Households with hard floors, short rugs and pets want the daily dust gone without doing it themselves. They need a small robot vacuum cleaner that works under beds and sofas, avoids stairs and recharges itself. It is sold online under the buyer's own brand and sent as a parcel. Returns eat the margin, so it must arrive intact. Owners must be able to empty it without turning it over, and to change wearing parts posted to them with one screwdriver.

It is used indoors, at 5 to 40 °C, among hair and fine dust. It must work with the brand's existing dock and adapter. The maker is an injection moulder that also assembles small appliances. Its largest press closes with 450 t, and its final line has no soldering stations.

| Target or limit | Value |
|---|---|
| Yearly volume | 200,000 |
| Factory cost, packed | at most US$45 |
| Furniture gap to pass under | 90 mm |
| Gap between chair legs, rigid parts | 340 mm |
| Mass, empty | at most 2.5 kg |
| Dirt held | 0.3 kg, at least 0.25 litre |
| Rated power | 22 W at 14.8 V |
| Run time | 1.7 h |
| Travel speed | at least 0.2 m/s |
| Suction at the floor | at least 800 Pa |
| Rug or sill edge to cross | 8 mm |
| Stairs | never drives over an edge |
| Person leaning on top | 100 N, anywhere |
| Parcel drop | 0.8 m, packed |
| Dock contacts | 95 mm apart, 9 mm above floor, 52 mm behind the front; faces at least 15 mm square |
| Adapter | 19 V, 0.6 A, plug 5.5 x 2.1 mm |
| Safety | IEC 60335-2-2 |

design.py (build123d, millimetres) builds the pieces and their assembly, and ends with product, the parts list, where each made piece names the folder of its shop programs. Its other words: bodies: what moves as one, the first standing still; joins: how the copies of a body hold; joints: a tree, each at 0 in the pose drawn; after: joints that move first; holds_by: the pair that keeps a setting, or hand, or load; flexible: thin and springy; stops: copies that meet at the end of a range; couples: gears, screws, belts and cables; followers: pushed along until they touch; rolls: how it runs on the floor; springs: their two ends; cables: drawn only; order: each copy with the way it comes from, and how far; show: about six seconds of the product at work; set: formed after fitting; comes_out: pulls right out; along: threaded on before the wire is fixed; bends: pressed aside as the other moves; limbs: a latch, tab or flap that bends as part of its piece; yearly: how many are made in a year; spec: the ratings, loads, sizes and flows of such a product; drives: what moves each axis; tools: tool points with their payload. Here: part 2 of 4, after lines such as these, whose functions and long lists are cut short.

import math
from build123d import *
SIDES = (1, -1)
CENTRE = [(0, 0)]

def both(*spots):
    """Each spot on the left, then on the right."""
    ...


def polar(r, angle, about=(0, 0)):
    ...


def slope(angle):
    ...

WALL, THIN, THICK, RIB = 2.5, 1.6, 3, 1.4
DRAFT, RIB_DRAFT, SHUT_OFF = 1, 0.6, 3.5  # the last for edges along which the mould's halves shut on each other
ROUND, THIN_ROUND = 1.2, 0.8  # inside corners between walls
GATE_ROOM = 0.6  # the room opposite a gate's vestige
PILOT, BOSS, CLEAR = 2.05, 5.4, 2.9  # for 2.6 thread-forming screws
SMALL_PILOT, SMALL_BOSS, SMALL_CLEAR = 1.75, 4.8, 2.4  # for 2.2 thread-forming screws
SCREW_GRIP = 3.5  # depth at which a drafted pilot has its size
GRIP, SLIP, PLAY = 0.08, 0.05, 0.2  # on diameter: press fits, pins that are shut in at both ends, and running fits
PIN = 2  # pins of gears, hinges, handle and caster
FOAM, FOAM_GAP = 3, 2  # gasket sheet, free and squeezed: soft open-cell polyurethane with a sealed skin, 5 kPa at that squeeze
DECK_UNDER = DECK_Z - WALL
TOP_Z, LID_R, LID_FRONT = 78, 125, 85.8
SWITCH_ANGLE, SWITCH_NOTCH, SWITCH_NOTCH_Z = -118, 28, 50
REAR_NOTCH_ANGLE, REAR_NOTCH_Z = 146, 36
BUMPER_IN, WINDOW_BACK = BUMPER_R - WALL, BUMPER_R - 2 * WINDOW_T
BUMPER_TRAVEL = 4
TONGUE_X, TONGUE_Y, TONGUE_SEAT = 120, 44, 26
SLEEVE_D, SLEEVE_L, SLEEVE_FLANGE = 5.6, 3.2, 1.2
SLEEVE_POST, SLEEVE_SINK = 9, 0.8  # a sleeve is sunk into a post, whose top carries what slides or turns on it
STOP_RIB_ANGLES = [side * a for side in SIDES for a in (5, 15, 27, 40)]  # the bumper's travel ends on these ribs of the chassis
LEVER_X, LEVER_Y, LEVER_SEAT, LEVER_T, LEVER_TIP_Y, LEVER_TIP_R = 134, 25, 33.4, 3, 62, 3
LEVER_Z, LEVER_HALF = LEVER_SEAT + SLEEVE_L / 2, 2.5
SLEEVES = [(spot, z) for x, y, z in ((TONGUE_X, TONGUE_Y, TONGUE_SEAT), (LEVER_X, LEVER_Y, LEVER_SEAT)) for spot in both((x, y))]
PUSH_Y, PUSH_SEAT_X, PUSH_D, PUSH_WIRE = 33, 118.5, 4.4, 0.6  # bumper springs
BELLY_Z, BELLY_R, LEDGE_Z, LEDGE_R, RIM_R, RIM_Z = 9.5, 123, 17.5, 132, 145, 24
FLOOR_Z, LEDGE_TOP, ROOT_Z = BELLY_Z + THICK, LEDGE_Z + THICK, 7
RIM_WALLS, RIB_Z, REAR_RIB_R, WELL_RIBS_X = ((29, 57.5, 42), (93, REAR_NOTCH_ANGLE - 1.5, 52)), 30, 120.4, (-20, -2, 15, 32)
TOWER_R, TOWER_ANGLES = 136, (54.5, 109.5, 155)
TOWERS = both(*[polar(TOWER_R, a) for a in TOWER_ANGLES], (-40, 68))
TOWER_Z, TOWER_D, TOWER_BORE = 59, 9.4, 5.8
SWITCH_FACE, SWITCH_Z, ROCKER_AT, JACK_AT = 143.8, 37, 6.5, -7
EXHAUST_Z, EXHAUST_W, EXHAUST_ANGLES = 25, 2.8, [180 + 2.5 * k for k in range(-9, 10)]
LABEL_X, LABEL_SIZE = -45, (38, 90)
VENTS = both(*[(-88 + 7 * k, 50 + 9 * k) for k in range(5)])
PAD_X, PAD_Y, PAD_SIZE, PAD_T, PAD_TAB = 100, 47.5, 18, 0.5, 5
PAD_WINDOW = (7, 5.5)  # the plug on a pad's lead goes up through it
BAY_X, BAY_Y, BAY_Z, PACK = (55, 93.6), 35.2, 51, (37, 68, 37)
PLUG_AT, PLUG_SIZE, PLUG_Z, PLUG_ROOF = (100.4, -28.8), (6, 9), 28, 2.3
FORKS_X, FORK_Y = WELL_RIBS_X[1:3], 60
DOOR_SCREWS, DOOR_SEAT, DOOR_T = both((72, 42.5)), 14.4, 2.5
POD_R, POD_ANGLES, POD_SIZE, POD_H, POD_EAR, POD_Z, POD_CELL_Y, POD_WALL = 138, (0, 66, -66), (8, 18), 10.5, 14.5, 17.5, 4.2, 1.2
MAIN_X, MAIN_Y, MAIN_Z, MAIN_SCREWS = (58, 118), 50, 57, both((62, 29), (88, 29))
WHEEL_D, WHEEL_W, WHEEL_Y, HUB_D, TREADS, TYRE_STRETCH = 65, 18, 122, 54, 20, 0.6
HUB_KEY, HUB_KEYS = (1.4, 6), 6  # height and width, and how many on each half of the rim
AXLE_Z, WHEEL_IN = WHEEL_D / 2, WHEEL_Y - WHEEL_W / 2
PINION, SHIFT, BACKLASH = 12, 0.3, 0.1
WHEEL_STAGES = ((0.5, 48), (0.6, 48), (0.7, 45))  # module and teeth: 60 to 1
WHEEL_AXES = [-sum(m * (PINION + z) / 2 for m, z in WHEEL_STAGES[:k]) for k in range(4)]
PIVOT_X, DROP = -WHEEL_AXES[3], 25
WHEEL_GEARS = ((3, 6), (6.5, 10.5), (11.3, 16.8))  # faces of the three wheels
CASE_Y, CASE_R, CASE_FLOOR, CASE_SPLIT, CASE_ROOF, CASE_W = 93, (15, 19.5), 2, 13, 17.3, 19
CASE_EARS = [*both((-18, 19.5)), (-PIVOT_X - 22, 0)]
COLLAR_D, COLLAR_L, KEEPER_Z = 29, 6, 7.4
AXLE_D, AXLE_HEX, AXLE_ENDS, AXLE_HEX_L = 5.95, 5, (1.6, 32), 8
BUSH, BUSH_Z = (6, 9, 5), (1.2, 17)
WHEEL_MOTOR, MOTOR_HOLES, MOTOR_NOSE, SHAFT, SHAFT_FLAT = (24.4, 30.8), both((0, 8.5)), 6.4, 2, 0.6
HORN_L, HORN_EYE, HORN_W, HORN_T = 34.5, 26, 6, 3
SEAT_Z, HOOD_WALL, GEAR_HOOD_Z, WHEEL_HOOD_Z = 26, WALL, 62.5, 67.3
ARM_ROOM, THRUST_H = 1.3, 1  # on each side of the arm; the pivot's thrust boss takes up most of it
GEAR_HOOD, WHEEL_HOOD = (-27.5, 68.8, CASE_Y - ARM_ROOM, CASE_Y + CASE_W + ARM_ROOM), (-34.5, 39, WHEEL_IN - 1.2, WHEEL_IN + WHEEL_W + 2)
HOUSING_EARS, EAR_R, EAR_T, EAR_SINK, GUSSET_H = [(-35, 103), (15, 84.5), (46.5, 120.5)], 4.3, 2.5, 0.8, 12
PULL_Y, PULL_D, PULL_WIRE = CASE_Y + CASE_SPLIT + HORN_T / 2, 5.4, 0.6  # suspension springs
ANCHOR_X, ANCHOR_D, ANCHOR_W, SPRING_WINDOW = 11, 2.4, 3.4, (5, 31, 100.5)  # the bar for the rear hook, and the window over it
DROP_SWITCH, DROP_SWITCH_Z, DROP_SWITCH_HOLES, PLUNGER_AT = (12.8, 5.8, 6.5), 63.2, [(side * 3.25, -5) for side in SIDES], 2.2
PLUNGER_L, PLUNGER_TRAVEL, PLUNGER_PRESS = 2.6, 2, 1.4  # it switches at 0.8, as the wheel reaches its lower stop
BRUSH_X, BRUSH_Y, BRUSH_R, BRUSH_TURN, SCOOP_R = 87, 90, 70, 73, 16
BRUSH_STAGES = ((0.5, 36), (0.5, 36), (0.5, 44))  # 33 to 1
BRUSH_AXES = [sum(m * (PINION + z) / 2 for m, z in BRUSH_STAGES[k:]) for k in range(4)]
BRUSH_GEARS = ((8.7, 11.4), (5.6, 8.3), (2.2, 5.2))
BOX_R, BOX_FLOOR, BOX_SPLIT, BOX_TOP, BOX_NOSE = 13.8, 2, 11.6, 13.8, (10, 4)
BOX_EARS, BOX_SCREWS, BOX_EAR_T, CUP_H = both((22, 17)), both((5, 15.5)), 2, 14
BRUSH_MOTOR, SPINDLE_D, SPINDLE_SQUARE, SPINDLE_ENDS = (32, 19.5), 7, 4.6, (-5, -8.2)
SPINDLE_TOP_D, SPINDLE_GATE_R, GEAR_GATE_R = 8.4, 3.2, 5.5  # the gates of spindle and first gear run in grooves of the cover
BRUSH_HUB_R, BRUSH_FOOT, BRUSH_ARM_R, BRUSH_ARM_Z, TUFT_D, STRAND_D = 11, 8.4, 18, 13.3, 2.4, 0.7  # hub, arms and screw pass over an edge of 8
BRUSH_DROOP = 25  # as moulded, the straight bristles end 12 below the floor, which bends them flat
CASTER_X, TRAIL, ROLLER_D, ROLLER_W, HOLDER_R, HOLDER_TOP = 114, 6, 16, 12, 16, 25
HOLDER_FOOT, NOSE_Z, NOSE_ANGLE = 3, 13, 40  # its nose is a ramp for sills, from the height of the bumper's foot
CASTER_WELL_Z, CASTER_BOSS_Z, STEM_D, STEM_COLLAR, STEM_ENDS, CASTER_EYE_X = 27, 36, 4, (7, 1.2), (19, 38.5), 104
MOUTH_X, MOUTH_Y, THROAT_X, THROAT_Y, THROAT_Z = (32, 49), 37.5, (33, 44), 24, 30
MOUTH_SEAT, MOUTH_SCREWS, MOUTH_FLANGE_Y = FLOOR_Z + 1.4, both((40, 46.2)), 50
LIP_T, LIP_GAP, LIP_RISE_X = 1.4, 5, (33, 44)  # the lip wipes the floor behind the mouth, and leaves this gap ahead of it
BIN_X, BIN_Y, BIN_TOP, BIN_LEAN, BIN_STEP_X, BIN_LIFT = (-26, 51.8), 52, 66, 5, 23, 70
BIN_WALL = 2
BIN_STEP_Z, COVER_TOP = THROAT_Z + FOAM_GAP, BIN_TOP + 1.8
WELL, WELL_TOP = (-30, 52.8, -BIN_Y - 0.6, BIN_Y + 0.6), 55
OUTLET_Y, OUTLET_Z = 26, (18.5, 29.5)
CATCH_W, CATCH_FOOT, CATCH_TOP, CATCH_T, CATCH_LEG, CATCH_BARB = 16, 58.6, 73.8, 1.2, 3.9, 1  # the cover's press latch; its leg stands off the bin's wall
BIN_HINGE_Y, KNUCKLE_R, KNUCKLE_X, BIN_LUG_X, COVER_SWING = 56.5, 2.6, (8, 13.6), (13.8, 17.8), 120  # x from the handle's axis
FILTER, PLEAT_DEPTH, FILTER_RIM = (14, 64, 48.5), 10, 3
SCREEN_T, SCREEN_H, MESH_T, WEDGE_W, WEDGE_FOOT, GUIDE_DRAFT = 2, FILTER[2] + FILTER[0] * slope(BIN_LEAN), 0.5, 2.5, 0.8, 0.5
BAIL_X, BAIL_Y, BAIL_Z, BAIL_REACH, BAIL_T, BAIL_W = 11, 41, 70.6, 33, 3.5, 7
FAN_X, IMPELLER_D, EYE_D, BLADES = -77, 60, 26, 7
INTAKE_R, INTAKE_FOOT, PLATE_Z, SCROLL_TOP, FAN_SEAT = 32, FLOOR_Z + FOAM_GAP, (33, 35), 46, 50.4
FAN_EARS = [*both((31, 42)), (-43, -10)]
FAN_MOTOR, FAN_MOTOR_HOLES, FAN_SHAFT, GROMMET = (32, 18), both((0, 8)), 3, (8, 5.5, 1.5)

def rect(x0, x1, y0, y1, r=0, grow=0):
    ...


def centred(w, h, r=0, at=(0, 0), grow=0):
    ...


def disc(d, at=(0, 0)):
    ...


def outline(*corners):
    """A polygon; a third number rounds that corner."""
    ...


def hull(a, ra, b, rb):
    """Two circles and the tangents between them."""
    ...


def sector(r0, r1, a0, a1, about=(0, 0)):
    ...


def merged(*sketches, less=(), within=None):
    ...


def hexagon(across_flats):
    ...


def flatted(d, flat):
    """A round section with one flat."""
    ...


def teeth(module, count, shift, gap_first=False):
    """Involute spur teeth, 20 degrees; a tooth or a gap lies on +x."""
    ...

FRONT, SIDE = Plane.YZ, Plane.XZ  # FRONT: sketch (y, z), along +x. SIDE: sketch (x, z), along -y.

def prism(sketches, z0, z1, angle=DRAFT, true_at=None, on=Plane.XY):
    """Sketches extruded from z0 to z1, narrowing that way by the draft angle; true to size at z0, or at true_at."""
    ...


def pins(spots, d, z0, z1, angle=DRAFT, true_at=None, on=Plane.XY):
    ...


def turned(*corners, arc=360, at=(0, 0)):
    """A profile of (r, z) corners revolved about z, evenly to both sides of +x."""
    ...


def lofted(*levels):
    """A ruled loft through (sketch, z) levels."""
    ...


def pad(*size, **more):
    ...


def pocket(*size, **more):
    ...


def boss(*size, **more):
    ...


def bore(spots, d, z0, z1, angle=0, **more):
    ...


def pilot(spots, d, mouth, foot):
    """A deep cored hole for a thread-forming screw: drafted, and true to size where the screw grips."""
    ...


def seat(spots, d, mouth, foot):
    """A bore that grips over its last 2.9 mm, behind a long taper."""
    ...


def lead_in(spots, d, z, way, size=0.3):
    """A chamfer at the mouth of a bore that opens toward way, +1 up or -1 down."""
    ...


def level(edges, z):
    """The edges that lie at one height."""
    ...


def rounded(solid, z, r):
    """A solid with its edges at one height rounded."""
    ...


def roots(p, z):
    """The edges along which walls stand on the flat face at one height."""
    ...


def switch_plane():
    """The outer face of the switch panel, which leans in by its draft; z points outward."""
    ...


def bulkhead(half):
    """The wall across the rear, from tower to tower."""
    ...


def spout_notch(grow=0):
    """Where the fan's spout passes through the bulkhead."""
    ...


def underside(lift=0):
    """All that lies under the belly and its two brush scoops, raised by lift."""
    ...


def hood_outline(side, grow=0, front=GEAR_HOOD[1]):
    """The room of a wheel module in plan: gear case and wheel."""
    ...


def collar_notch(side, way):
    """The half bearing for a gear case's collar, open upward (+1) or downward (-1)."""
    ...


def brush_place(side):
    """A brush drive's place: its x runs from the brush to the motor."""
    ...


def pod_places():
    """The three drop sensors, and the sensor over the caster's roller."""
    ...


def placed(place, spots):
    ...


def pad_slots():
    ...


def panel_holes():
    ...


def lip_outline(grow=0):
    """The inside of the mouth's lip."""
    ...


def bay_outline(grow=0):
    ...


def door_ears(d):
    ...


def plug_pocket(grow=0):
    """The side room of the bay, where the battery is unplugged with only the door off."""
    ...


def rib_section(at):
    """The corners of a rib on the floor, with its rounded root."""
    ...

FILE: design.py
def make_chassis():
    caster, roof, floor = [(CASTER_X, 0)], BAY_Z + 2, underside(THICK)
    tongues, levers = both((TONGUE_X, TONGUE_Y)), both((LEVER_X, LEVER_Y))
    fan_ears = [(FAN_X + x, y) for x, y in FAN_EARS]
    box_ears = [spot for side in SIDES for spot in placed(brush_place(side), BOX_EARS)]
    pod_ears = [(placed(place, [(0, POD_EAR)]), place.position.Z + POD_H - THIN) for place in pod_places()]
    with BuildPart() as p:
        # The dish
        boss(CENTRE, 2 * RIM_R, RIM_Z, ROOT_Z - 1)
        add(pins(CENTRE, 2 * (RIM_R - WALL), RIM_Z, BELLY_Z)[0] - floor, mode=Mode.SUBTRACT)
        # What stands on it with a rounded root: wheel wells, bin well and the ribs between them, battery bay, pockets for its plug and its door's ears, caster well, screw towers and bulkhead
        add(Part() + [*prism([hood_outline(side, HOOD_WALL) for side in SIDES], ROOT_Z, SEAT_Z, RIB_DRAFT, SEAT_Z),
                      *prism(rect(*WELL, 5, 2.4), ROOT_Z, WELL_TOP, RIB_DRAFT, FLOOR_Z),
                      *prism([rect(x - RIB / 2, x + RIB / 2, side * (WELL[3] + 1), side * (GEAR_HOOD[2] - 1)) for x in WELL_RIBS_X for side in SIDES], ROOT_Z, SEAT_Z, RIB_DRAFT, SEAT_Z),
                      *prism(rect(BAY_X[0] - 0.8, BAY_X[1] + WALL, -BAY_Y - WALL, BAY_Y + WALL, 4), ROOT_Z, roof, RIB_DRAFT, BELLY_Z),
                      *prism(plug_pocket(WALL), ROOT_Z, PLUG_Z + PLUG_ROOF, RIB_DRAFT, BELLY_Z), *prism(door_ears(13), ROOT_Z, DOOR_SEAT + 2),
                      *pins(caster, 2 * HOLDER_R + 6, ROOT_Z, CASTER_WELL_Z + 2, true_at=CASTER_WELL_Z),
                      *pins(TOWERS, TOWER_D, ROOT_Z, TOWER_Z + 1, RIB_DRAFT, TOWER_Z), *prism(bulkhead(RIB / 2), ROOT_Z, TOWER_Z + 1, RIB_DRAFT, TOWER_Z + 1)])
        fillet(p.edges(Select.NEW), ROUND)
        # The wheel wells' insides, each with the lower half of the inner pivot
        for side in SIDES:
            room = (prism(hood_outline(side), SEAT_Z, ROOT_Z, RIB_DRAFT)[0] - floor).solid()
            add([room.fillet(ROUND, room.edges() - room.faces().sort_by(Axis.Z)[-1].edges()), collar_notch(side, 1)], mode=Mode.SUBTRACT)
        # The bin well's inside, with a gap at the rear for the fan's intake, and a square corner at the front for the foot of the mouth's lip
        add(rounded(prism(rect(*WELL, 5), WELL_TOP, FLOOR_Z, RIB_DRAFT, FLOOR_Z)[0], FLOOR_Z, ROUND), mode=Mode.SUBTRACT)
        pocket([rect(WELL[0] - 5, WELL[0] + 3, -INTAKE_R - 2, INTAKE_R + 2), rect(WELL[1] - 3, WELL[1], -MOUTH_Y - 4.8, MOUTH_Y + 4.8)], WELL_TOP, FLOOR_Z, RIB_DRAFT, FLOOR_Z)
        # The rim's rounded root, its walls, and the panels that fill the shell's two notches
        root = RIM_R - WALL - (RIM_Z - LEDGE_TOP) * slope(DRAFT)
        add(turned((root - 2, LEDGE_Z + 1), (root + 1, LEDGE_Z + 1), (root + 1, RIM_Z), (RIM_R - WALL, RIM_Z), (root, LEDGE_TOP, ROUND), (root - 2, LEDGE_TOP)))
        pad(sector(RIM_R - 2.7, RIM_R - 0.3, REAR_NOTCH_ANGLE - 3, 363 - REAR_NOTCH_ANGLE), LEDGE_Z + 1, REAR_NOTCH_Z + 1.5, RIB_DRAFT)
        gap = Rot(0, 0, SWITCH_ANGLE) * rect(RIM_R - 8, RIM_R + 1, -SWITCH_NOTCH / 2, SWITCH_NOTCH / 2)
        for first, last, top in RIM_WALLS:
            pad(merged(*[sector(RIM_R - 2.7, RIM_R - 0.3, side * first, side * last) for side in SIDES], less=[gap]), LEDGE_Z + 1, top, RIB_DRAFT)
            ties = [Rot(0, 0, side * a) * rect(TOWER_R + 3.5, RIM_R - 1.5, -1.6, 1.6) for a in TOWER_ANGLES if first < a < last for side in SIDES]
            pad(ties, LEDGE_Z + 1, top, RIB_DRAFT)
        pocket([Rot(0, 0, a) * rect(RIM_R - 4, RIM_R + 1, -EXHAUST_W / 2, EXHAUST_W / 2) for a in EXHAUST_ANGLES], REAR_NOTCH_Z + 2, EXHAUST_Z, true_at=EXHAUST_Z)
        panel = Rot(0, 0, SWITCH_ANGLE) * rect(SWITCH_FACE - 2.3, SWITCH_FACE, -SWITCH_NOTCH / 2 - 1.5, SWITCH_NOTCH / 2 + 1.5)
        pad(panel, LEDGE_Z + 1, SWITCH_NOTCH_Z + 2, RIB_DRAFT, true_at=RIM_Z)
        pocket(panel_holes(), 1, -3, 0, on=switch_plane())
        # Ribs on the rim, which the bumper's wall meets at the end of its travel
        pad([merged(Rot(0, 0, a) * rect(RIM_R - 1.5, BUMPER_IN, -1, 1), within=disc(2 * BUMPER_IN, (-BUMPER_TRAVEL, 0))) for a in STOP_RIB_ANGLES], RIM_Z, ROOT_Z, RIB_DRAFT)
        # Exhaust chamber: the bulkhead's notch for the fan's spout, and a wall from each rear tower to the shell's skirt
        pocket(spout_notch(), TOWER_Z + 2, PLATE_Z[0] - 0.4, RIB_DRAFT, PLATE_Z[0])
        pad([Rot(0, 0, side * TOWER_ANGLES[2]) * rect(TOWER_R + 3.5, RIM_R - 0.2, -1.2, 1.2) for side in SIDES], LEDGE_Z + 1, TOWER_Z + 1, RIB_DRAFT)
        # Ribs: round the rear, beside the fan, and out to the rim
        add(turned(*rib_section(REAR_RIB_R)) & prism(sector(REAR_RIB_R - 4, REAR_RIB_R + 4, TOWER_ANGLES[1] + 6, 354 - TOWER_ANGLES[1]), ROOT_Z, RIB_Z + 1, RIB_DRAFT, RIB_Z)[0])
        for _, y in fan_ears[:2]:
            pad(outline(*rib_section(y)), -math.sqrt(REAR_RIB_R**2 - y**2), WELL[0] - 1, 0, on=FRONT)
        pad([Rot(0, 0, a) * rect(REAR_RIB_R, RIM_R - 1.5, -RIB / 2, RIB / 2) for a in range(120, 241, 20)], ROOT_Z, RIM_Z, RIB_DRAFT, RIM_Z)
        # Forks that keep the leads of fan and switch beside the bin well; the shell's tray shuts them
        forks = both(*[(x, FORK_Y) for x in FORKS_X])
        pad([rect(x - RIB / 2, x + RIB / 2, math.copysign(WELL[3] + 1, y), y + math.copysign(4.5, y)) for x, y in forks], ROOT_Z, WELL_TOP, RIB_DRAFT, WELL_TOP)
        pocket([centred(4, 4, at=spot) for spot in forks], WELL_TOP, WELL_TOP - 8.5)
        # Dimples for the mouth's screws
        boss(MOUTH_SCREWS, 8.2, ROOT_Z, MOUTH_SEAT, true_at=MOUTH_SEAT)
        # Seats of the bumper springs
        for x, y in both((PUSH_SEAT_X, PUSH_Y)):
            cradle = prism(rect(x - 2, x + 4.5, y - 3.8, y + 3.8), ROOT_Z, LEVER_Z + 3, RIB_DRAFT, LEVER_Z)[0]
            add(cradle - prism(rect(x, x + 8, y - PUSH_D / 2 - 0.3, y + PUSH_D / 2 + 0.3), LEVER_Z + 3, ROOT_Z, RIB_DRAFT, LEVER_Z)[0])
        # Screw bosses: spots, diameter, foot, top, pilot, foot of the pilot
        posts = [(both(*HOUSING_EARS[:2]), BOSS, ROOT_Z, SEAT_Z + EAR_SINK, PILOT, FLOOR_Z), (both(HOUSING_EARS[2]), BOSS, ROOT_Z, SEAT_Z + EAR_SINK, PILOT, LEDGE_Z + 0.5),
                 (tongues, SLEEVE_POST, ROOT_Z, TONGUE_SEAT, PILOT, LEDGE_Z), (levers, SLEEVE_POST, ROOT_Z, LEVER_SEAT, PILOT, LEDGE_TOP),
                 (fan_ears, BOSS, ROOT_Z, PLATE_Z[0] - GROMMET[2], PILOT, FLOOR_Z + 3), (box_ears, BOSS, ROOT_Z, LEDGE_TOP + BOX_SPLIT - BOX_EAR_T, PILOT, LEDGE_Z + 1.4),
                 (MAIN_SCREWS, SMALL_BOSS, roof - 1, MAIN_Z, SMALL_PILOT, BAY_Z), *[(spot, SMALL_BOSS, top - 8, top, SMALL_PILOT, top - 7) for spot, top in pod_ears]]
        add([post for spots, d, foot, top, _, _ in posts for post in pins(spots, d, foot, top, RIB_DRAFT, top)])
        boss(DOOR_SCREWS, BOSS, DOOR_SEAT + 1, DOOR_SEAT + 8)
        boss(caster, 8.5, CASTER_WELL_Z + 1, CASTER_BOSS_Z, true_at=CASTER_BOSS_Z)
        boss([(CASTER_X + 2, side * 14) for side in SIDES], 3, CASTER_WELL_Z + 1, MAIN_Z, RIB_DRAFT, MAIN_Z)  # rests under the main board's front edge
        # The underside, and what is cored from below
        add(underside(), mode=Mode.SUBTRACT)
        add(rounded(prism(bay_outline(), BELLY_Z, BAY_Z, RIB_DRAFT)[0], BAY_Z, ROUND), mode=Mode.SUBTRACT)
        pocket(plug_pocket(), BELLY_Z, PLUG_Z, RIB_DRAFT)
        pocket(door_ears(8.8), BELLY_Z, DOOR_SEAT)
        add(rounded(pins(caster, 2 * HOLDER_R + 2, BELLY_Z, CASTER_WELL_Z, true_at=CASTER_WELL_Z)[0], CASTER_WELL_Z, ROUND), mode=Mode.SUBTRACT)
        boss(caster, STEM_COLLAR[0] + 0.5, CASTER_WELL_Z + 1, HOLDER_TOP + STEM_COLLAR[1], 0)
        bore(TOWERS, TOWER_BORE, BELLY_Z, TOWER_Z - 2, RIB_DRAFT, true_at=TOWER_Z - 2)
        bore(MOUTH_SCREWS, 5, BELLY_Z, MOUTH_SEAT - THIN)
        # Holes and openings
        add([hole for spots, _, _, top, d, foot in posts for hole in pins(spots, d, top, foot, RIB_DRAFT, top - SCREW_GRIP)], mode=Mode.SUBTRACT)
        for spot, top in SLEEVES:
            bore([spot], SLEEVE_D + SLIP, top - SLEEVE_SINK, top)
        pilot(DOOR_SCREWS, PILOT, DOOR_SEAT, DOOR_SEAT + 8)
        bore(TOWERS, CLEAR, TOWER_Z - 2, TOWER_Z)
        bore(TOWERS, BOSS + 0.3, TOWER_Z, TOWER_Z + 1, -20)
        bore(MOUTH_SCREWS, SMALL_CLEAR, BELLY_Z, MOUTH_SEAT)
        bore(caster, STEM_D + PLAY, HOLDER_TOP, CASTER_BOSS_Z)
        lead_in(caster, STEM_D + PLAY, HOLDER_TOP + STEM_COLLAR[1], -1)
        bore(both((BRUSH_X, BRUSH_Y)), BOX_NOSE[0] + 0.2, LEDGE_Z, LEDGE_TOP)
        pocket([hood_outline(side, 0, PIVOT_X - 3) for side in SIDES], SEAT_Z, BELLY_Z - 1, RIB_DRAFT)  # flush with the wells, so that no ledge catches an arm
        pocket(centred(*LABEL_SIZE, 2, (LABEL_X, 0)), BELLY_Z, BELLY_Z + 0.4, 20)  # recess for the rating label
        bore([(BAIL_X, 0)], 9, FLOOR_Z, FLOOR_Z - GATE_ROOM, 30)  # room for the bin's gate
        pocket(centred(1, 6, at=(BAY_X[0], 0)), BELLY_Z, BELLY_Z + DOOR_T + 0.5)  # room for the door's gate
        pocket(pad_slots(), BELLY_Z, FLOOR_Z + ROUND, 0)
        pocket([lip_outline(LIP_T + 0.1), *[centred(*PAD_WINDOW, 1, spot) for spot in both((PAD_X, PAD_Y))],
                *[hull((x - 15, y), 2, (x + 15, y), 2) for x, y in VENTS]], BELLY_Z, FLOOR_Z, 0)
        for place in pod_places():
            pocket(centred(*POD_SIZE, 1.5, grow=0.1), -1.5, THICK + ROUND, 0, on=Plane(place))
        pocket(centred(*PLUG_SIZE, at=PLUG_AT, grow=0.1), PLUG_Z, PLUG_Z + PLUG_ROOF, 0)
    return p.part


def make_battery_door():
    with BuildPart() as p:
        pad(merged(bay_outline(-0.25), plug_pocket(-0.25), *door_ears(8.3)), BELLY_Z, BELLY_Z + DOOR_T, 0)
        boss(DOOR_SCREWS, 8, BELLY_Z + DOOR_T, DOOR_SEAT)
        bore(DOOR_SCREWS, 5.3, BELLY_Z, DOOR_SEAT - 2)
        bore(DOOR_SCREWS, CLEAR, BELLY_Z, DOOR_SEAT)
        pocket(centred(2.5, 16, 1, (BAY_X[0] + 5, 0)), BELLY_Z, BELLY_Z + 0.8, 20)  # nail grip
    return p.part


def make_battery_cushion():
    with BuildPart() as p:
        pad(centred(18, 44, 2), 0, FOAM, 0)
    return p.part


PAD_BEND, PAD_FOOT = 0.4, 4.5  # inside radius, length of a turned tab


def pad_tab(side, turned_over):
    """The section of a tab: it rises through the floor, and is then turned inward onto it."""
    out, top, r = side * PAD_SIZE / 2, PAD_T + THICK, PAD_BEND
    inner, start = out - side * PAD_T, out - side * 2
    if turned_over:
        end = out - side * PAD_FOOT
        return outline((start, 0), (out, 0, r + PAD_T), (out, top + PAD_T, r + PAD_T), (end, top + PAD_T), (end, top), (inner, top, r), (inner, PAD_T, r), (start, PAD_T))
    end = top + PAD_FOOT - PAD_T - 2 * r + math.pi / 2 * (r + PAD_T / 2)
    return outline((start, 0), (out, 0, r + PAD_T), (out, end), (inner, end), (inner, PAD_T, r), (start, PAD_T))


def make_charging_pad(turned_over=True):
    with BuildPart() as p:
        pad(centred(PAD_SIZE, PAD_SIZE - 2 * (PAD_BEND + PAD_T), 1), 0, PAD_T, 0)
        pad([pad_tab(side, turned_over) for side in SIDES], -PAD_TAB / 2, PAD_TAB / 2, 0, on=FRONT)
    return p.part


def make_sensor_pod():
    """A dark cup with cells for the emitter and the receiver, and a slot for the baffle between them; its floor is the window."""
    with BuildPart() as p:
        pad(centred(*POD_SIZE, 1.5), POD_H, 0, RIB_DRAFT)
        pad(hull((0, POD_SIZE[1] / 2 - 2), 3.2, (0, POD_EAR), 3.2), POD_H, POD_H - THIN, 0)
        wide = POD_SIZE[0] - 2 * POD_WALL
        pocket(merged(*[centred(wide, wide, 0.6, (0, side * (POD_CELL_Y + 0.8))) for side in SIDES], centred(wide, FOAM - 0.2), centred(3.4, 6)), POD_H, POD_WALL, RIB_DRAFT)
        bore([(0, POD_EAR)], SMALL_CLEAR, 0, POD_H)
    return p.part


def make_pod_baffle():
    """Black foam, which keeps the emitter's light from the receiver."""
    with BuildPart() as p:
        pad(centred(POD_H - POD_WALL + 0.4, POD_SIZE[0] - 2 * POD_WALL, 0.5), 0, FOAM, 0)
    return p.part


# ---------------------------------------------------------------- caster


def holder_dome(inset=0):
    """A dome whose nose, which always leads, is cut to a ramp."""
    dome = turned((0, HOLDER_FOOT + inset), (HOLDER_R - 0.3 - inset, HOLDER_FOOT + inset, 9 - inset), (HOLDER_R - inset, HOLDER_TOP - 3), (0, HOLDER_TOP - 3))
    ramp = lambda x: (x, NOSE_Z + inset / math.cos(math.radians(NOSE_ANGLE)) + (x - HOLDER_R) * slope(NOSE_ANGLE))
    return dome - prism(outline(ramp(-2), ramp(HOLDER_R + 2), (HOLDER_R + 2, ramp(-2)[1])), -2 * HOLDER_R, 2 * HOLDER_R, 0, on=SIDE)[0]


def roller_room(grow=0):
    """The slot for the roller, open to the rear."""
    half = ROLLER_W / 2 + GATE_ROOM
    return prism(rect(-HOLDER_R - 4, ROLLER_D / 2 + 0.8 - TRAIL, -half, half, 2, grow), 2, ROLLER_D + 1 + grow, true_at=ROLLER_D / 2)[0]


def make_caster_holder():
    with BuildPart() as p:
        add(holder_dome())
        add(holder_dome(THIN) - roller_room(THIN), mode=Mode.SUBTRACT)
        add(prism(centred(4.4, 2 * HOLDER_R, at=(-TRAIL, 0)), 2, ROLLER_D / 2 + 2.2)[0] & holder_dome(THIN / 2))  # seats of the roller's pin
        boss(CENTRE, 7.4, ROLLER_D + 2, HOLDER_TOP, true_at=HOLDER_TOP)
        add(roller_room(), mode=Mode.SUBTRACT)
        bore(CENTRE, STEM_D - GRIP, STEM_ENDS[0] - 0.4, HOLDER_TOP)
        lead_in(CENTRE, STEM_D - GRIP, HOLDER_TOP, 1)
        bore([(-TRAIL, ROLLER_D / 2)], PIN, -HOLDER_R, HOLDER_R, on=SIDE)
        pocket(centred(5, 8, 1, (CASTER_EYE_X - CASTER_X + 1, 0)), ROLLER_D, ROLLER_D + 3, 0)  # the sensor sees the roller here
    return p.part


def make_caster_roller():
    """Half of its tread is printed black, so that the sensor sees it turn"""
    r, w, hole = ROLLER_D / 2, ROLLER_W / 2, (PIN + PLAY) / 2
    half = [(hole, w), (2.6, w), (2.7, 1), (r - 2, 1), (r - 1.9, w - 0.4), (r - 0.8, w - 0.4)]
    with BuildPart() as p:
        with BuildSketch(SIDE):
            with BuildLine():
                Polyline(*[(x, -z) for x, z in half[::-1]], *half)
                ThreePointArc(half[-1], (r, 0), (half[-1][0], -half[-1][1]))
            make_face()
        revolve(axis=Axis.Z)
    return p.part


STEM_GROOVE, STEM_RING = (3.2, CASTER_BOSS_Z, CASTER_BOSS_Z + 1.3), 0.8  # the O-ring is no seal: it keeps the caster in, and lets a hand pull it out


def stem_profile():
    r, (low, high), collar = STEM_D / 2, STEM_ENDS, STEM_COLLAR[0] / 2
    return [(0, low), (r - 0.3, low), (r, low + 0.3), (r, HOLDER_TOP), (collar, HOLDER_TOP), (collar, HOLDER_TOP + STEM_COLLAR[1]), (r, HOLDER_TOP + STEM_COLLAR[1]), (r, high - 0.4), (r - 0.4, high), (0, high)]


def make_caster_stem():
    with BuildPart() as p:
        add(turned(*stem_profile()))
        pocket(merged(disc(STEM_D + 1), less=[disc(STEM_GROOVE[0])]), *STEM_GROOVE[1:], 0)
    return p.part


# ---------------------------------------------------------------- gears


def cluster(stages, k, faces, pinion_end):
    """The wheel of stage k, with the pinion of the next stage on one side of it."""
    with BuildPart() as p:
        pad(teeth(*stages[k], -SHIFT, True), *faces, 0)
        pad(teeth(stages[k + 1][0], PINION, SHIFT), faces[pinion_end > faces[1]], pinion_end, 0)
        bore(CENTRE, PIN + PLAY, min(faces[0], pinion_end), max(faces[1], pinion_end))
        lead_in(CENTRE, PIN + PLAY, min(faces[0], pinion_end), -1)
    return p.part


PINION_W, PINION_GRIP = 3.4, 0.02  # a light push: the flat drives it, and a keeper in the case holds it on


def make_motor_pinion():
    with BuildPart() as p:
        pad(teeth(WHEEL_STAGES[0][0], PINION, SHIFT), 0, PINION_W, 0)
        pocket(flatted(SHAFT - PINION_GRIP, SHAFT_FLAT), 0, PINION_W, 0)
        lead_in(CENTRE, SHAFT - PINION_GRIP, 0, -1)
    return p.part


def make_wheel_first_gear():
    return cluster(WHEEL_STAGES, 0, WHEEL_GEARS[0], WHEEL_GEARS[1][1] + 0.4)


def make_wheel_second_gear():
    return cluster(WHEEL_STAGES, 1, WHEEL_GEARS[1], CASE_ROOF - 0.2)


def make_wheel_final_gear():
    (low, high), foot = WHEEL_GEARS[2], BUSH_Z[0] + BUSH[2] + 0.2
    with BuildPart() as p:
        pad(teeth(*WHEEL_STAGES[2], -SHIFT, True), low, high, 0)
        pocket(merged(disc(25), less=[disc(9.2)]), low, high - 2.5, 0)
        boss(CENTRE, 9.2, low, foot)
        bore(CENTRE, AXLE_D - GRIP, low, high)
        bore(CENTRE, AXLE_D - GRIP, low, foot, -DRAFT)
        lead_in(CENTRE, AXLE_D - GRIP, high, 1, 0.4)
    return p.part


def make_brush_first_gear():
    return cluster(BRUSH_STAGES, 0, BRUSH_GEARS[0], BRUSH_GEARS[1][0] - 0.2)


def make_brush_second_gear():
    return cluster(BRUSH_STAGES, 1, BRUSH_GEARS[1], BOX_FLOOR + 0.2)


def make_brush_spindle():
    """The last gear, in one piece with its shaft and the square that drives the brush."""
    (low, high), (shoulder, end) = BRUSH_GEARS[2], SPINDLE_ENDS
    with BuildPart() as p:
        pad(teeth(*BRUSH_STAGES[2], -SHIFT, True), low, high, 0)
        boss(CENTRE, SPINDLE_D, low, shoulder, RIB_DRAFT)
        pad(centred(SPINDLE_SQUARE, SPINDLE_SQUARE, 0.5), shoulder, end, RIB_DRAFT)
        boss(CENTRE, SPINDLE_TOP_D, high, BOX_SPLIT - 0.2)
        bore(CENTRE, 3.2, BOX_SPLIT, shoulder + 2, RIB_DRAFT, true_at=BOX_SPLIT - 3)
        bore(CENTRE, SMALL_PILOT, end, shoulder + 2)
    return p.part


# ---------------------------------------------------------------- wheel modules


def case_outline(inset=0):
    return hull((0, 0), CASE_R[0] - inset, (-PIVOT_X, 0), CASE_R[1] - inset)


def case_ears(d):
    return [hull((x + 3 * (y == 0), 0.85 * y), d / 2, (x, y), d / 2) for x, y in CASE_EARS]


def make_gear_case():
    """The inner half of the suspension arm, about the motor's axis. It serves both sides."""
    first, second, axle = ([(x, 0)] for x in WHEEL_AXES[1:])
    with BuildPart() as p:
        pad(case_outline(), CASE_SPLIT, 0, RIB_DRAFT)
        pad(case_ears(SMALL_BOSS + 0.4), CASE_SPLIT, CASE_SPLIT - 7)
        add(rounded(prism(case_outline(THIN), CASE_SPLIT, CASE_FLOOR, RIB_DRAFT)[0], CASE_FLOOR, THIN_ROUND), mode=Mode.SUBTRACT)
        boss(CENTRE, COLLAR_D, 0, -COLLAR_L, RIB_DRAFT)
        add(rounded(pins(CENTRE, WHEEL_MOTOR[0] + 0.4, 0, -COLLAR_L, -DRAFT)[0], 0, THIN_ROUND), mode=Mode.SUBTRACT)
        bore(CENTRE, MOTOR_NOSE + 0.1, 0, CASE_FLOOR)
        bore(MOTOR_HOLES, 3.2, 0, CASE_FLOOR)
        boss(first, 5, CASE_FLOOR, WHEEL_GEARS[0][0] - 0.2)
        boss(second, 5, CASE_FLOOR, WHEEL_GEARS[1][0] - 0.2)
        bore(first + second, PIN + SLIP, 1, CASE_SPLIT)
        boss(axle, BUSH[1] + 3.4, CASE_FLOOR, BUSH_Z[0] + BUSH[2] - 0.2)
        seat(axle, BUSH[1] - GRIP, BUSH_Z[0] + BUSH[2], BUSH_Z[0])
        pilot(CASE_EARS, SMALL_PILOT, CASE_SPLIT, CASE_SPLIT - 6)
    return p.part


def horn_point(reach):
    """A point on the spring horn, as (forward, up) from the pivot; it leans as far forward at rest as back when dropped."""
    return polar(reach, 90 - DROP / 2)


def make_right_gear_cover():
    """The outer half of the arm, with the spring horn, the boss of the outer pivot and the seat of the outer bush."""
    first, second, axle = ([(x, 0)] for x in WHEEL_AXES[1:])
    bush_end = BUSH_Z[1] + BUSH[2]
    with BuildPart() as p:
        pad(case_outline(), CASE_SPLIT, CASE_W)
        pad(case_ears(SMALL_BOSS + 0.4), CASE_SPLIT, CASE_SPLIT + 2, 0)
        pad(hull(polar(4, -DROP / 2, horn_point(10)), HORN_W / 2 + 4, horn_point(HORN_L), HORN_W / 2), CASE_SPLIT, CASE_SPLIT + HORN_T, 0)
        pad(case_outline(THIN + 0.1), CASE_SPLIT, CASE_SPLIT - 1.2, 2)  # lip
        add(rounded(prism(case_outline(THIN + 1.1), CASE_SPLIT - 1.2, CASE_ROOF, RIB_DRAFT)[0], CASE_ROOF, THIN_ROUND), mode=Mode.SUBTRACT)
        boss(CENTRE, BOSS, CASE_ROOF, KEEPER_Z, RIB_DRAFT, KEEPER_Z)  # its end keeps the pinion on the motor's shaft
        boss(first, 5, CASE_ROOF, WHEEL_GEARS[1][1] + 0.6)
        boss(second, 5, CASE_W, CASE_W + 1.5)
        boss(axle, BUSH[1] + 3.4, CASE_W, bush_end + 1)
        boss(CENTRE, SLEEVE_POST, CASE_W, CASE_W + THRUST_H)
        bore(CENTRE, SLEEVE_D + SLIP, CASE_W, CASE_W + THRUST_H)
        pilot(CENTRE, PILOT, CASE_W, KEEPER_Z)
        seat(first, PIN + SLIP, WHEEL_GEARS[1][1], CASE_ROOF - 2)
        bore(second, PIN + SLIP, 0, CASE_W + 0.3)
        seat(axle, BUSH[1] - GRIP, BUSH_Z[1], bush_end)
        bore(axle, BUSH[0] + 0.5, 0, bush_end + 1)
        bore(CASE_EARS, SMALL_CLEAR, CASE_SPLIT, CASE_W)
        bore([horn_point(HORN_EYE)], 2, CASE_SPLIT, CASE_W)  # eye for the spring's hook
    return p.part


def make_left_gear_cover():
    right = make_right_gear_cover()
    with BuildPart() as p:
        add(right)
        mirror(about=Plane.XZ, mode=Mode.REPLACE)
    return p.part


def axle_profile():
    r, (low, high) = AXLE_D / 2, AXLE_ENDS
    return [(0, low), (r - 0.4, low), (r, low + 0.4), (r, high - 0.4), (r - 0.4, high), (0, high)]


AXLE_THREAD = 6  # depth of the M3 thread in the axle's end


def make_wheel_axle():
    with BuildPart() as p:
        add(turned(*axle_profile()))
        pocket(merged(disc(AXLE_D + 1), less=[hexagon(AXLE_HEX)]), AXLE_ENDS[1] - AXLE_HEX_L, AXLE_ENDS[1], 0)
        end = AXLE_ENDS[1] - AXLE_THREAD
        add(turned((0, AXLE_ENDS[1]), (1.5, AXLE_ENDS[1]), (1.5, end), (1.25, end), (1.25, end - 1.5), (0, end - 2.25)), mode=Mode.SUBTRACT)
    return p.part


HUB_SEAT = CASE_Y + AXLE_ENDS[1] - WHEEL_IN  # the axle's end, from the wheel's inner face


def hub_outline(d, half):
    """The inner (0) or outer (1) half of the rim. The keys of the two are staggered, so that their ends hold the tyre sideways, both ways."""
    high, wide = HUB_KEY
    return merged(disc(d), *[Rot(0, 0, 360 * (k + half / 2) / HUB_KEYS) * rect(d / 2 - 1, d / 2 + high, -wide / 2, wide / 2) for k in range(HUB_KEYS)])


def make_wheel_hub():
    with BuildPart() as p:
        for half, face in enumerate((0, WHEEL_W)):
            pad(hub_outline(HUB_D, half), WHEEL_W / 2, face, RIB_DRAFT)
        add(rounded(pins(CENTRE, HUB_D - 3.8, 0, WHEEL_W - 2, RIB_DRAFT)[0], WHEEL_W - 2, ROUND), mode=Mode.SUBTRACT)
        pad([Rot(0, 0, a) * rect(4, HUB_D / 2 - 1.3, -0.65, 0.65) for a in range(30, 360, 60)], WHEEL_W - 2, WHEEL_W / 2, RIB_DRAFT)
        boss(CENTRE, 10, WHEEL_W - 2, HUB_SEAT - AXLE_HEX_L + 0.2, RIB_DRAFT)
        pocket(hexagon(AXLE_HEX + 0.05), 0, HUB_SEAT, RIB_DRAFT, true_at=HUB_SEAT)
        lead_in(CENTRE, AXLE_HEX + 0.5, HUB_SEAT - AXLE_HEX_L + 0.2, -1, 0.5)
        bore(CENTRE, 3.3, HUB_SEAT, WHEEL_W)
        bore(CENTRE, 6.8, WHEEL_W, HUB_SEAT + 2, DRAFT)
    return p.part


def make_tyre():
    """Two staggered rows of blocks."""
    r, middle, step = WHEEL_D / 2, WHEEL_W / 2, 360 / TREADS
    with BuildPart() as p:
        add(turned((0, 0), (r - 0.2, 0, 1), (r, middle), (r - 0.2, WHEEL_W, 1), (0, WHEEL_W)))
        for half, (face, first) in enumerate(((0, step / 4), (WHEEL_W, -step / 4))):
            pocket(hub_outline(HUB_D - TYRE_STRETCH, half), face, middle, RIB_DRAFT, true_at=middle)
            pocket([Rot(0, 0, first + k * step) * rect(r - 1.8, r + 1, -2.1, 2.1) for k in range(TREADS)], face, middle)
    return p.part


def hood(grow=0):
    """The room inside the left wheel housing, or its outside if grown by the wall."""
    halves = []
    for (x0, x1, y0, y1), top, rear, front in ((GEAR_HOOD, GEAR_HOOD_Z, 16, 4), (WHEEL_HOOD, WHEEL_HOOD_Z, 30, 30)):
        lean, x0, x1 = (top - SEAT_Z) * slope(RIB_DRAFT), x0 - grow, x1 + grow
        side_view = outline((x0, SEAT_Z), (x1, SEAT_Z), (x1 - lean, top + grow, front + grow), (x0 + lean, top + grow, rear + grow))
        half = prism(side_view, -y0 + 5, -y1 - 5, 0, on=SIDE)[0] & prism(rect(x0 - 5, x1 + 5, y0 - grow, y1 + grow), SEAT_Z, 75, RIB_DRAFT)[0]
        flanks = half.faces().filter_by(lambda face: abs(face.normal_at().Y) > 0.9)
        halves.append(half.fillet(ROUND + grow, flanks.edges() - level(half.edges(), SEAT_Z)))
    return halves[0].fuse(halves[1]).clean()


STOP_Z = AXLE_Z + CASE_R[1]  # the arm's top, where it bears the robot's weight
PULL_Z = AXLE_Z + horn_point(HORN_EYE)[1]
DROP_SWITCH_X = PIVOT_X - horn_point(HORN_L)[0] - HORN_W / 2 + PLUNGER_PRESS - PLUNGER_L  # its front face
DROP_SWITCH_Y = PULL_Y - PLUNGER_AT
SWITCH_SCREW, SWITCH_PILOT = (DROP_SWITCH_X + DROP_SWITCH_HOLES[1][1], DROP_SWITCH_Y + DROP_SWITCH_HOLES[1][0]), 1.6


def horn_slot():
    """The slot in the roof. Its rear end leans as the dropped horn does, and is the wheel's lower stop."""
    rear = lambda z: (PIVOT_X - (z - AXLE_Z) * slope(DROP / 2) - HORN_W / 2 / math.cos(math.radians(DROP / 2)), z)
    low, high, front = GEAR_HOOD_Z - 2, GEAR_HOOD_Z + 4, PIVOT_X + horn_point(HORN_L)[0] + HORN_W / 2 + 1
    return prism(outline(rear(low), (front, low), (front + 0.1, high), rear(high)), -PULL_Y - 2.2, -PULL_Y + 2.2, 0, on=SIDE)[0]


def switch_seat(grow=0):
    return rect(DROP_SWITCH_X - DROP_SWITCH[2] - 0.1, DROP_SWITCH_X + 0.1, DROP_SWITCH_Y - DROP_SWITCH[0] / 2 - 0.1, DROP_SWITCH_Y + DROP_SWITCH[0] / 2 + 0.1, 0, grow)


def spring_window():
    return rect(*SPRING_WINDOW, PULL_Y + ANCHOR_W / 2)


def gusset(spot, way, offset):
    """A rib beside the screw of an ear, up to the wall that lies that way."""
    side_view = outline((-0.8, SEAT_Z + 1), (6.2, SEAT_Z + 1), (6.2, SEAT_Z + EAR_T + GUSSET_H), (-0.8, SEAT_Z + EAR_T))
    rib = prism(side_view, -6, 6, 0, on=SIDE)[0] & prism(centred(20, RIB, at=(0, offset)), SEAT_Z, GEAR_HOOD_Z, RIB_DRAFT)[0]
    return Location((*spot, 0), (0, 0, way)) * rib

def make_left_wheel_housing():
    top, beside = GEAR_HOOD_Z + HOOD_WALL, EAR_R - RIB / 2 - 0.1
    rear, inner, front = HOUSING_EARS
    ears = merged(*[hull(spot, EAR_R, polar(6, way, spot), EAR_R) for spot, way in ((rear, 0), (inner, 90), (front, 180), (front, 225), (front, 270))])
    with BuildPart() as p:
        add(hood(HOOD_WALL))
        pad(ears, SEAT_Z, SEAT_Z + EAR_T, 0)
        add([gusset(spot, way, side * beside) for spot, way, side in ((rear, 0, 1), (rear, 0, -1), (inner, 90, 1), (inner, 90, -1), (front, 180, -1))])
        add(hood(), mode=Mode.SUBTRACT)
        bore(HOUSING_EARS, CLEAR, SEAT_Z, SEAT_Z + EAR_T)
        bore(HOUSING_EARS, BOSS + 0.1, SEAT_Z + EAR_SINK, SEAT_Z, -10)  # the chassis's bosses locate it
        # The pivots: a notch for the collar, a hole for the sleeve
        add(collar_notch(1, -1), mode=Mode.SUBTRACT)
        bore([(PIVOT_X, AXLE_Z)], SLEEVE_D + PLAY, -GEAR_HOOD[3] + 1, -GEAR_HOOD[3] - 3, on=SIDE)
        # The arm's upper stop. The rib runs on up to the shell's deck, so that a weight on the robot goes into the wheel and not through the ears.
        web = rect(-HOOD_WALL / 2, HOOD_WALL / 2, GEAR_HOOD[2] - 1, WHEEL_HOOD[2] - 1)
        for end in (STOP_Z, DECK_UNDER - 0.1):
            pad(web, GEAR_HOOD_Z + 1, end, RIB_DRAFT)
            fillet(p.edges(Select.NEW).filter_by(lambda edge: abs(edge.center().X) > 1), THIN_ROUND)
        # The spring's anchor: a bar between two cheeks, which its hook can't slip off, under a window through which it is hooked on
        cheeks = [centred(ANCHOR_D + 1.6, THIN, at=(ANCHOR_X, PULL_Y + side * (ANCHOR_W + THIN + 0.1) / 2)) for side in SIDES]
        pocket(merged(spring_window(), less=[rect(SPRING_WINDOW[0] - 1, ANCHOR_X + ANCHOR_D / 2 + 1, SPRING_WINDOW[2] - 1, PULL_Y - ANCHOR_W / 2)]), GEAR_HOOD_Z, top + 1, 0)
        pad(cheeks, GEAR_HOOD_Z, PULL_Z - ANCHOR_D / 2 - 0.8, RIB_DRAFT)
        boss([(ANCHOR_X, PULL_Z)], ANCHOR_D, -PULL_Y - ANCHOR_W / 2 - 1, -PULL_Y + ANCHOR_W / 2 + 1, 0, on=SIDE)
        # The seat of the wheel-drop switch, behind the horn's slot
        pad(switch_seat(2), GEAR_HOOD_Z + 0.5, DROP_SWITCH_Z - THIN)
        boss([SWITCH_SCREW], 4.4, GEAR_HOOD_Z, DROP_SWITCH_Z - 5.5)
        pocket(switch_seat(), top, DROP_SWITCH_Z, true_at=DROP_SWITCH_Z)
        pilot([SWITCH_SCREW], SWITCH_PILOT, DROP_SWITCH_Z, DROP_SWITCH_Z - 5.5)
        pocket(centred(3, 4.4, at=(DROP_SWITCH_X + 1, PULL_Y)), top, DROP_SWITCH_Z, 0)  # room for its plunger
        add(horn_slot(), mode=Mode.SUBTRACT)
    return p.part


def make_right_wheel_housing():
    left = make_left_wheel_housing()
    with BuildPart() as p:
        add(left)
        mirror(about=Plane.XZ, mode=Mode.REPLACE)
    return p.part


# ---------------------------------------------------------------- side brushes


def box_outline(inset=0):
    return hull((0, 0), BOX_R - inset, (BRUSH_AXES[0], 0), BOX_R - inset)


def box_ears(spots, d):
    return [hull((x, math.copysign(BOX_R - 1, y)), d / 2, (x, y), d / 2) for x, y in spots]


def make_brush_case():
    """About the brush's axis. It serves both sides."""
    motor, first, second = ([(x, 0)] for x in BRUSH_AXES[:3])
    with BuildPart() as p:
        pad(box_outline(), BOX_SPLIT, 0)
        pad(box_ears(BOX_EARS, 7), BOX_SPLIT, BOX_SPLIT - BOX_EAR_T, 0)
        pad(box_ears(BOX_SCREWS, SMALL_BOSS + 0.2), BOX_SPLIT, BOX_SPLIT - 6)
        add(rounded(prism(box_outline(THIN), BOX_SPLIT, BOX_FLOOR)[0], BOX_FLOOR, THIN_ROUND), mode=Mode.SUBTRACT)
        boss(CENTRE, BOX_NOSE[0], 0, -BOX_NOSE[1])
        boss(first, 4.4, BOX_FLOOR, BRUSH_GEARS[1][0] - 0.4)
        boss(motor, 3, BOX_FLOOR, KEEPER_Z - 0.2)  # keeps the pinion on the motor's shaft
        bore(CENTRE, SPINDLE_D + PLAY, BOX_FLOOR, -BOX_NOSE[1], RIB_DRAFT)
        lead_in(CENTRE, SPINDLE_D + PLAY, BOX_FLOOR, 1)
        bore(first + second, PIN + SLIP, 0.6, BOX_SPLIT)
        bore(BOX_EARS, CLEAR, 0, BOX_SPLIT)
        bore(BOX_SCREWS, SMALL_PILOT, 0, BOX_SPLIT)
    return p.part


def make_brush_cover():
    motor, first, second = ([(x, 0)] for x in BRUSH_AXES[:3])
    with BuildPart() as p:
        pad(merged(box_outline(), *box_ears(BOX_EARS, 7), *box_ears(BOX_SCREWS, SMALL_BOSS + 0.2)), BOX_SPLIT, BOX_TOP, 0)
        boss(CENTRE, 3, BOX_SPLIT, BOX_SPLIT - 4.5, RIB_DRAFT, BOX_SPLIT - 3)  # the spindle's upper journal
        boss(second, 4.4, BOX_SPLIT, BRUSH_GEARS[1][1] + 0.2)
        pad(sector(BOX_R - 1, BRUSH_MOTOR[0] / 2 + 2.1, 65, 295, motor[0]), BOX_SPLIT, BOX_TOP + CUP_H, RIB_DRAFT)  # cup round the motor
        add(rounded(pins(motor, BRUSH_MOTOR[0] + 0.4, BOX_TOP, BOX_TOP + CUP_H, -RIB_DRAFT)[0], BOX_TOP, THIN_ROUND), mode=Mode.SUBTRACT)
        grooves = [merged(disc(2 * r + 2, spot), less=[disc(2 * r - 2, spot)]) for r, spot in ((SPINDLE_GATE_R, *CENTRE), (GEAR_GATE_R, *first))]
        pocket(grooves, BOX_SPLIT, BOX_SPLIT + GATE_ROOM, 0)
        bore(first + second, PIN + SLIP, 0, BOX_TOP - 1)
        bore(motor, MOTOR_NOSE + 0.1, BOX_SPLIT, BOX_TOP)
        bore([(BRUSH_AXES[0], y) for _, y in MOTOR_HOLES], 2.7, BOX_SPLIT, BOX_TOP)
        bore(BOX_EARS, CLEAR, BOX_SPLIT, BOX_TOP)
        bore(BOX_SCREWS, SMALL_CLEAR, BOX_SPLIT, BOX_TOP)
    return p.part


def tuft_places():
    """The three arms: each frame starts at the hub's rim, with z along the arm and x level."""
    return [Plane((*polar(BRUSH_HUB_R, a), BRUSH_ARM_Z), x_dir=(*polar(1, a + 90), 0), z_dir=(*polar(1, a), -slope(BRUSH_DROOP))) for a in (0, 120, 240)]


TUFT_ROOT = (-1, BRUSH_ARM_R - BRUSH_HUB_R)
BRUSH_HUB_TOP, BRUSH_SEAT = (LEDGE_TOP + z for z in SPINDLE_ENDS)


def make_brush_hub():
    with BuildPart() as p:
        add(turned((0, BRUSH_FOOT), (BRUSH_HUB_R - 1, BRUSH_FOOT, 2), (BRUSH_HUB_R, BRUSH_ARM_Z), (BRUSH_HUB_R - 1.5, BRUSH_HUB_TOP), (BRUSH_HUB_R - 3.3, BRUSH_HUB_TOP),
                   (BRUSH_HUB_R - 3.5, BRUSH_SEAT), (4.8, BRUSH_SEAT), (4.6, BRUSH_HUB_TOP), (0, BRUSH_HUB_TOP)))
        for arm in tuft_places():
            boss(CENTRE, 4.8, -2, TUFT_ROOT[1], DRAFT, on=arm)
            bore(CENTRE, TUFT_D, *TUFT_ROOT, on=arm)
        pocket(centred(SPINDLE_SQUARE, SPINDLE_SQUARE, 0.5), BRUSH_HUB_TOP + 1, BRUSH_SEAT, RIB_DRAFT, true_at=BRUSH_HUB_TOP - 2)
        bore(CENTRE, SMALL_CLEAR, 0, BRUSH_SEAT)
        bore(CENTRE, 5, 3, BRUSH_SEAT - 2, DRAFT)
    return p.part


def make_felt_washer():
    with BuildPart() as p:
        pad(merged(disc(16), less=[disc(SPINDLE_D)]), 0, 1.5, 0)
    return p.part


# ---------------------------------------------------------------- mouth and bin


def duct(grow=0):
    """The passage from the mouth up to the bin."""
    mouth = rect(*MOUTH_X, -MOUTH_Y, MOUTH_Y, 2, grow)
    return lofted((mouth, MOUTH_SEAT + THIN), (rect(*THROAT_X, -THROAT_Y, THROAT_Y, 2, grow), THROAT_Z))


def make_suction_mouth():
    with BuildPart() as p:
        edge, top = BIN_STEP_X + 0.6, MOUTH_SEAT + THIN
        pad(rect(edge, MOUTH_X[1] + 2.6, -MOUTH_FLANGE_Y, MOUTH_FLANGE_Y, 3), MOUTH_SEAT, top, 0)  # its rear edge holds the bin against the outlet's gasket
        pad(rect(*MOUTH_X, -MOUTH_Y, MOUTH_Y, 0.6, THIN), MOUTH_SEAT, BELLY_Z)
        add(duct(THIN))
        fillet(roots(p, MOUTH_SEAT) + roots(p, top), THIN_ROUND)
        # Two ramps lead the bin's floor down past that edge
        ramp = prism(outline((edge, top), (edge + 3, top + 8), (MOUTH_X[0], top + 8), (MOUTH_X[0], top)), -MOUTH_Y, MOUTH_Y, 0, on=SIDE)[0]
        add([ramp & rib for rib in prism([centred(30, THIN, at=spot) for spot in both((edge, THROAT_Y))], MOUTH_SEAT, THROAT_Z, RIB_DRAFT)])
        boss(MOUTH_SCREWS, SMALL_BOSS, MOUTH_SEAT + THIN, MOUTH_SEAT + 7.5)
        add(duct(), mode=Mode.SUBTRACT)
        pocket(rect(*MOUTH_X, -MOUTH_Y, MOUTH_Y, 2), MOUTH_SEAT + THIN, BELLY_Z, -DRAFT)
        bore(MOUTH_SCREWS, SMALL_PILOT, MOUTH_SEAT, MOUTH_SEAT + 8)
    return p.part


def make_mouth_lip():
    """A soft skirt round the mouth, whose foot the mouth's flange squeezes onto the chassis. It leaves the air 510 mm2, ahead and at the sides: 10 m/s along the floor at 5 L/s."""
    low, high = LIP_RISE_X
    with BuildPart() as p:
        pad(rect(BIN_STEP_X + 1.8, WELL[1] - 0.2, -MOUTH_Y - 4.4, MOUTH_Y + 4.4, 2), FLOOR_Z, MOUTH_SEAT + 0.2, 0)
        pad(lip_outline(LIP_T), FLOOR_Z, 0)
        pocket(lip_outline(), FLOOR_Z, 0, -DRAFT)
        pocket(lip_outline(), FLOOR_Z, MOUTH_SEAT + 1, 0)
        pocket(lip_outline(), MOUTH_SEAT - THIN_ROUND, MOUTH_SEAT + 1, -30)  # room for the mouth's rounded corner
        pocket(outline((low, 0), (high, LIP_GAP), (60, LIP_GAP), (60, 0)), -60, 60, 0, on=SIDE)
    return p.part


def bin_rear(z):
    return BIN_X[0] - (z - FLOOR_Z) * slope(BIN_LEAN)


def bin_outline(z, inset=0):
    spread = (z - FLOOR_Z) * slope(DRAFT)
    return rect(bin_rear(z), BIN_X[1] + spread, -BIN_Y - spread, BIN_Y + spread, 5.5, -inset)


def bin_body(inset=0):
    """The tub, whose floor steps up over the mouth's duct; the foot of the step is chamfered."""
    step = outline((BIN_STEP_X - 5 - 1.4 * inset, BELLY_Z), (BIN_STEP_X + 0.5 - inset, BELLY_Z + 5.5 + 0.4 * inset), (BIN_STEP_X + 2 - inset, BIN_STEP_Z + inset, 2 + inset), (70, BIN_STEP_Z + inset), (70, BELLY_Z))
    tub = (lofted(*[(bin_outline(z, inset), z) for z in (FLOOR_Z + inset, BIN_TOP)]) - prism(step, -70, 70, 0, on=SIDE)[0]).solid()
    floor = tub.faces().filter_by(lambda face: face.bounding_box().max.Z < BIN_TOP - 1)
    return tub.fillet(1.5 * BIN_WALL - inset, floor.edges().filter_by(lambda edge: edge.center().X < BIN_X[0] + 3 or edge.center().X > BIN_X[1] - 3 or abs(edge.center().Y) > 1))


def outlet():
    return rect(-OUTLET_Y, OUTLET_Y, *OUTLET_Z, 3)


def bin_side(z):
    return BIN_Y + (z - FLOOR_Z) * slope(DRAFT)


def filter_place():
    """The inside of the bin's rear wall, at the filter's foot: y runs up the wall and z forward."""
    z = FLOOR_Z + BIN_WALL - FOAM_GAP * math.sin(math.radians(BIN_LEAN))
    return Plane((bin_rear(z) + BIN_WALL, 0, z), x_dir=(0, 1, 0), z_dir=(1, 0, slope(BIN_LEAN))).location


def screen_place():
    return filter_place() * Pos(0, FILTER[2] - SCREEN_H, FOAM_GAP + FILTER[0])


def beside_bin(side, *corners):
    """An outline in (y, z), from corners that are measured outward from the top of the bin's side wall."""
    return outline(*[(side * (bin_side(BIN_TOP) + out), *more) for out, *more in corners])


def across_bin(end_view, near, far, side, below=RIB_DRAFT):
    """An outline in (y, z), from near to far on one side of the handle's axis, drafted both ways from the bin's rim."""
    x0, x1 = BAIL_X + side * near, BAIL_X + side * far
    upper, lower = (prism(rect(x0, x1, -80, 80), BIN_TOP, z, angle)[0] for z, angle in ((TOP_Z, RIB_DRAFT), (WELL_TOP, below)))
    return prism(end_view, min(x0, x1) - 1, max(x0, x1) + 1, 0, on=FRONT)[0] & upper.fuse(lower)


def make_bin():
    foot = (screen_place() * Pos(0, 0, SCREEN_T + WEDGE_FOOT)).position
    front, half, bar = foot.X, FILTER[1] / 2 + 0.2, CATCH_LEG + CATCH_T + 0.3
    with BuildPart() as p:
        add(bin_body())
        add(bin_body(BIN_WALL), mode=Mode.SUBTRACT)
        for side in SIDES:
            # Guides, on which the screen's wedges bear
            guide = merged(rect(BIN_X[0] - 6, front + 2.2, side * half, side * (half + 2.2)), rect(front, front + 2.2, side * (half - WEDGE_W - 0.8), side * (half + 1)))
            add(prism(guide, FLOOR_Z + 1, BIN_TOP - 2, GUIDE_DRAFT, foot.Z)[0] & bin_body(BIN_WALL / 2))
            fillet(p.edges(Select.NEW).filter_by(lambda edge: abs(edge.center().Y) > half + 1.8 or (edge @ 0 - edge @ 1).length > FILTER[2] / 2), THIN_ROUND)
            # Lugs of the cover's hinge on the left, cheeks of the latch's keeper on the right
            lug = merged(hull((BIN_HINGE_Y, BIN_TOP), KNUCKLE_R, (BIN_Y + 0.4, BIN_TOP - 6), 1), outline((BIN_Y, BIN_TOP - 6), (BIN_HINGE_Y, BIN_TOP), (BIN_Y, BIN_TOP)))
            add(across_bin(lug, *BIN_LUG_X, side))
            cheek = beside_bin(-1, (-0.8, CATCH_FOOT), (bar + 2, BIN_TOP - 2), (bar + 2, BIN_TOP + 2.6), (2, BIN_TOP + 2.6), (0.4, BIN_TOP), (-0.8, BIN_TOP))
            add(across_bin(cheek, CATCH_W / 2 + 0.4, CATCH_W / 2 + 2.4, side))
        keeper = beside_bin(-1, (bar, BIN_TOP), (bar + 2, BIN_TOP), (bar + 2, BIN_TOP + 2.6), (bar + 0.6, BIN_TOP + 2.6), (bar, BIN_TOP + 1.4))
        pad(keeper, BAIL_X - CATCH_W / 2 - 1, BAIL_X + CATCH_W / 2 + 1, 0, on=FRONT)
        bore([(BIN_HINGE_Y, BIN_TOP)], PIN, BAIL_X - BIN_LUG_X[1], BAIL_X + BIN_LUG_X[1], on=FRONT)
        pocket(rect(*THROAT_X, -THROAT_Y, THROAT_Y, 2), BIN_STEP_Z, BIN_STEP_Z + BIN_WALL, 0)
        pocket(outlet(), BIN_X[0] - 5, BIN_X[0] + 2.5, 0, on=FRONT)
    return p.part


def catch():
    """A U spring that hangs from the cover's edge and rises through the keeper. A thumb presses its top inward, with 5 N, to free the barb."""
    outer, inner, barb = CATCH_LEG + CATCH_T, 0.3 + CATCH_T, BIN_TOP - PLAY
    section = beside_bin(-1, (-1, BIN_TOP), (0.3, BIN_TOP), (0.4, CATCH_FOOT, 2.2), (outer - 0.1, CATCH_FOOT, 2.2), (outer - 0.03, BIN_TOP - 3), (outer + CATCH_BARB, barb - 0.4),
                         (outer + CATCH_BARB, barb), (outer, barb), (outer - 0.08, CATCH_TOP), (CATCH_LEG + 0.08, CATCH_TOP), (CATCH_LEG - 0.08, CATCH_FOOT + CATCH_T, 1),
                         (inner + 0.1, CATCH_FOOT + CATCH_T, 1), (inner, COVER_TOP), (-1, COVER_TOP))
    return across_bin(section, -CATCH_W / 2, CATCH_W / 2, 1, SHUT_OFF)
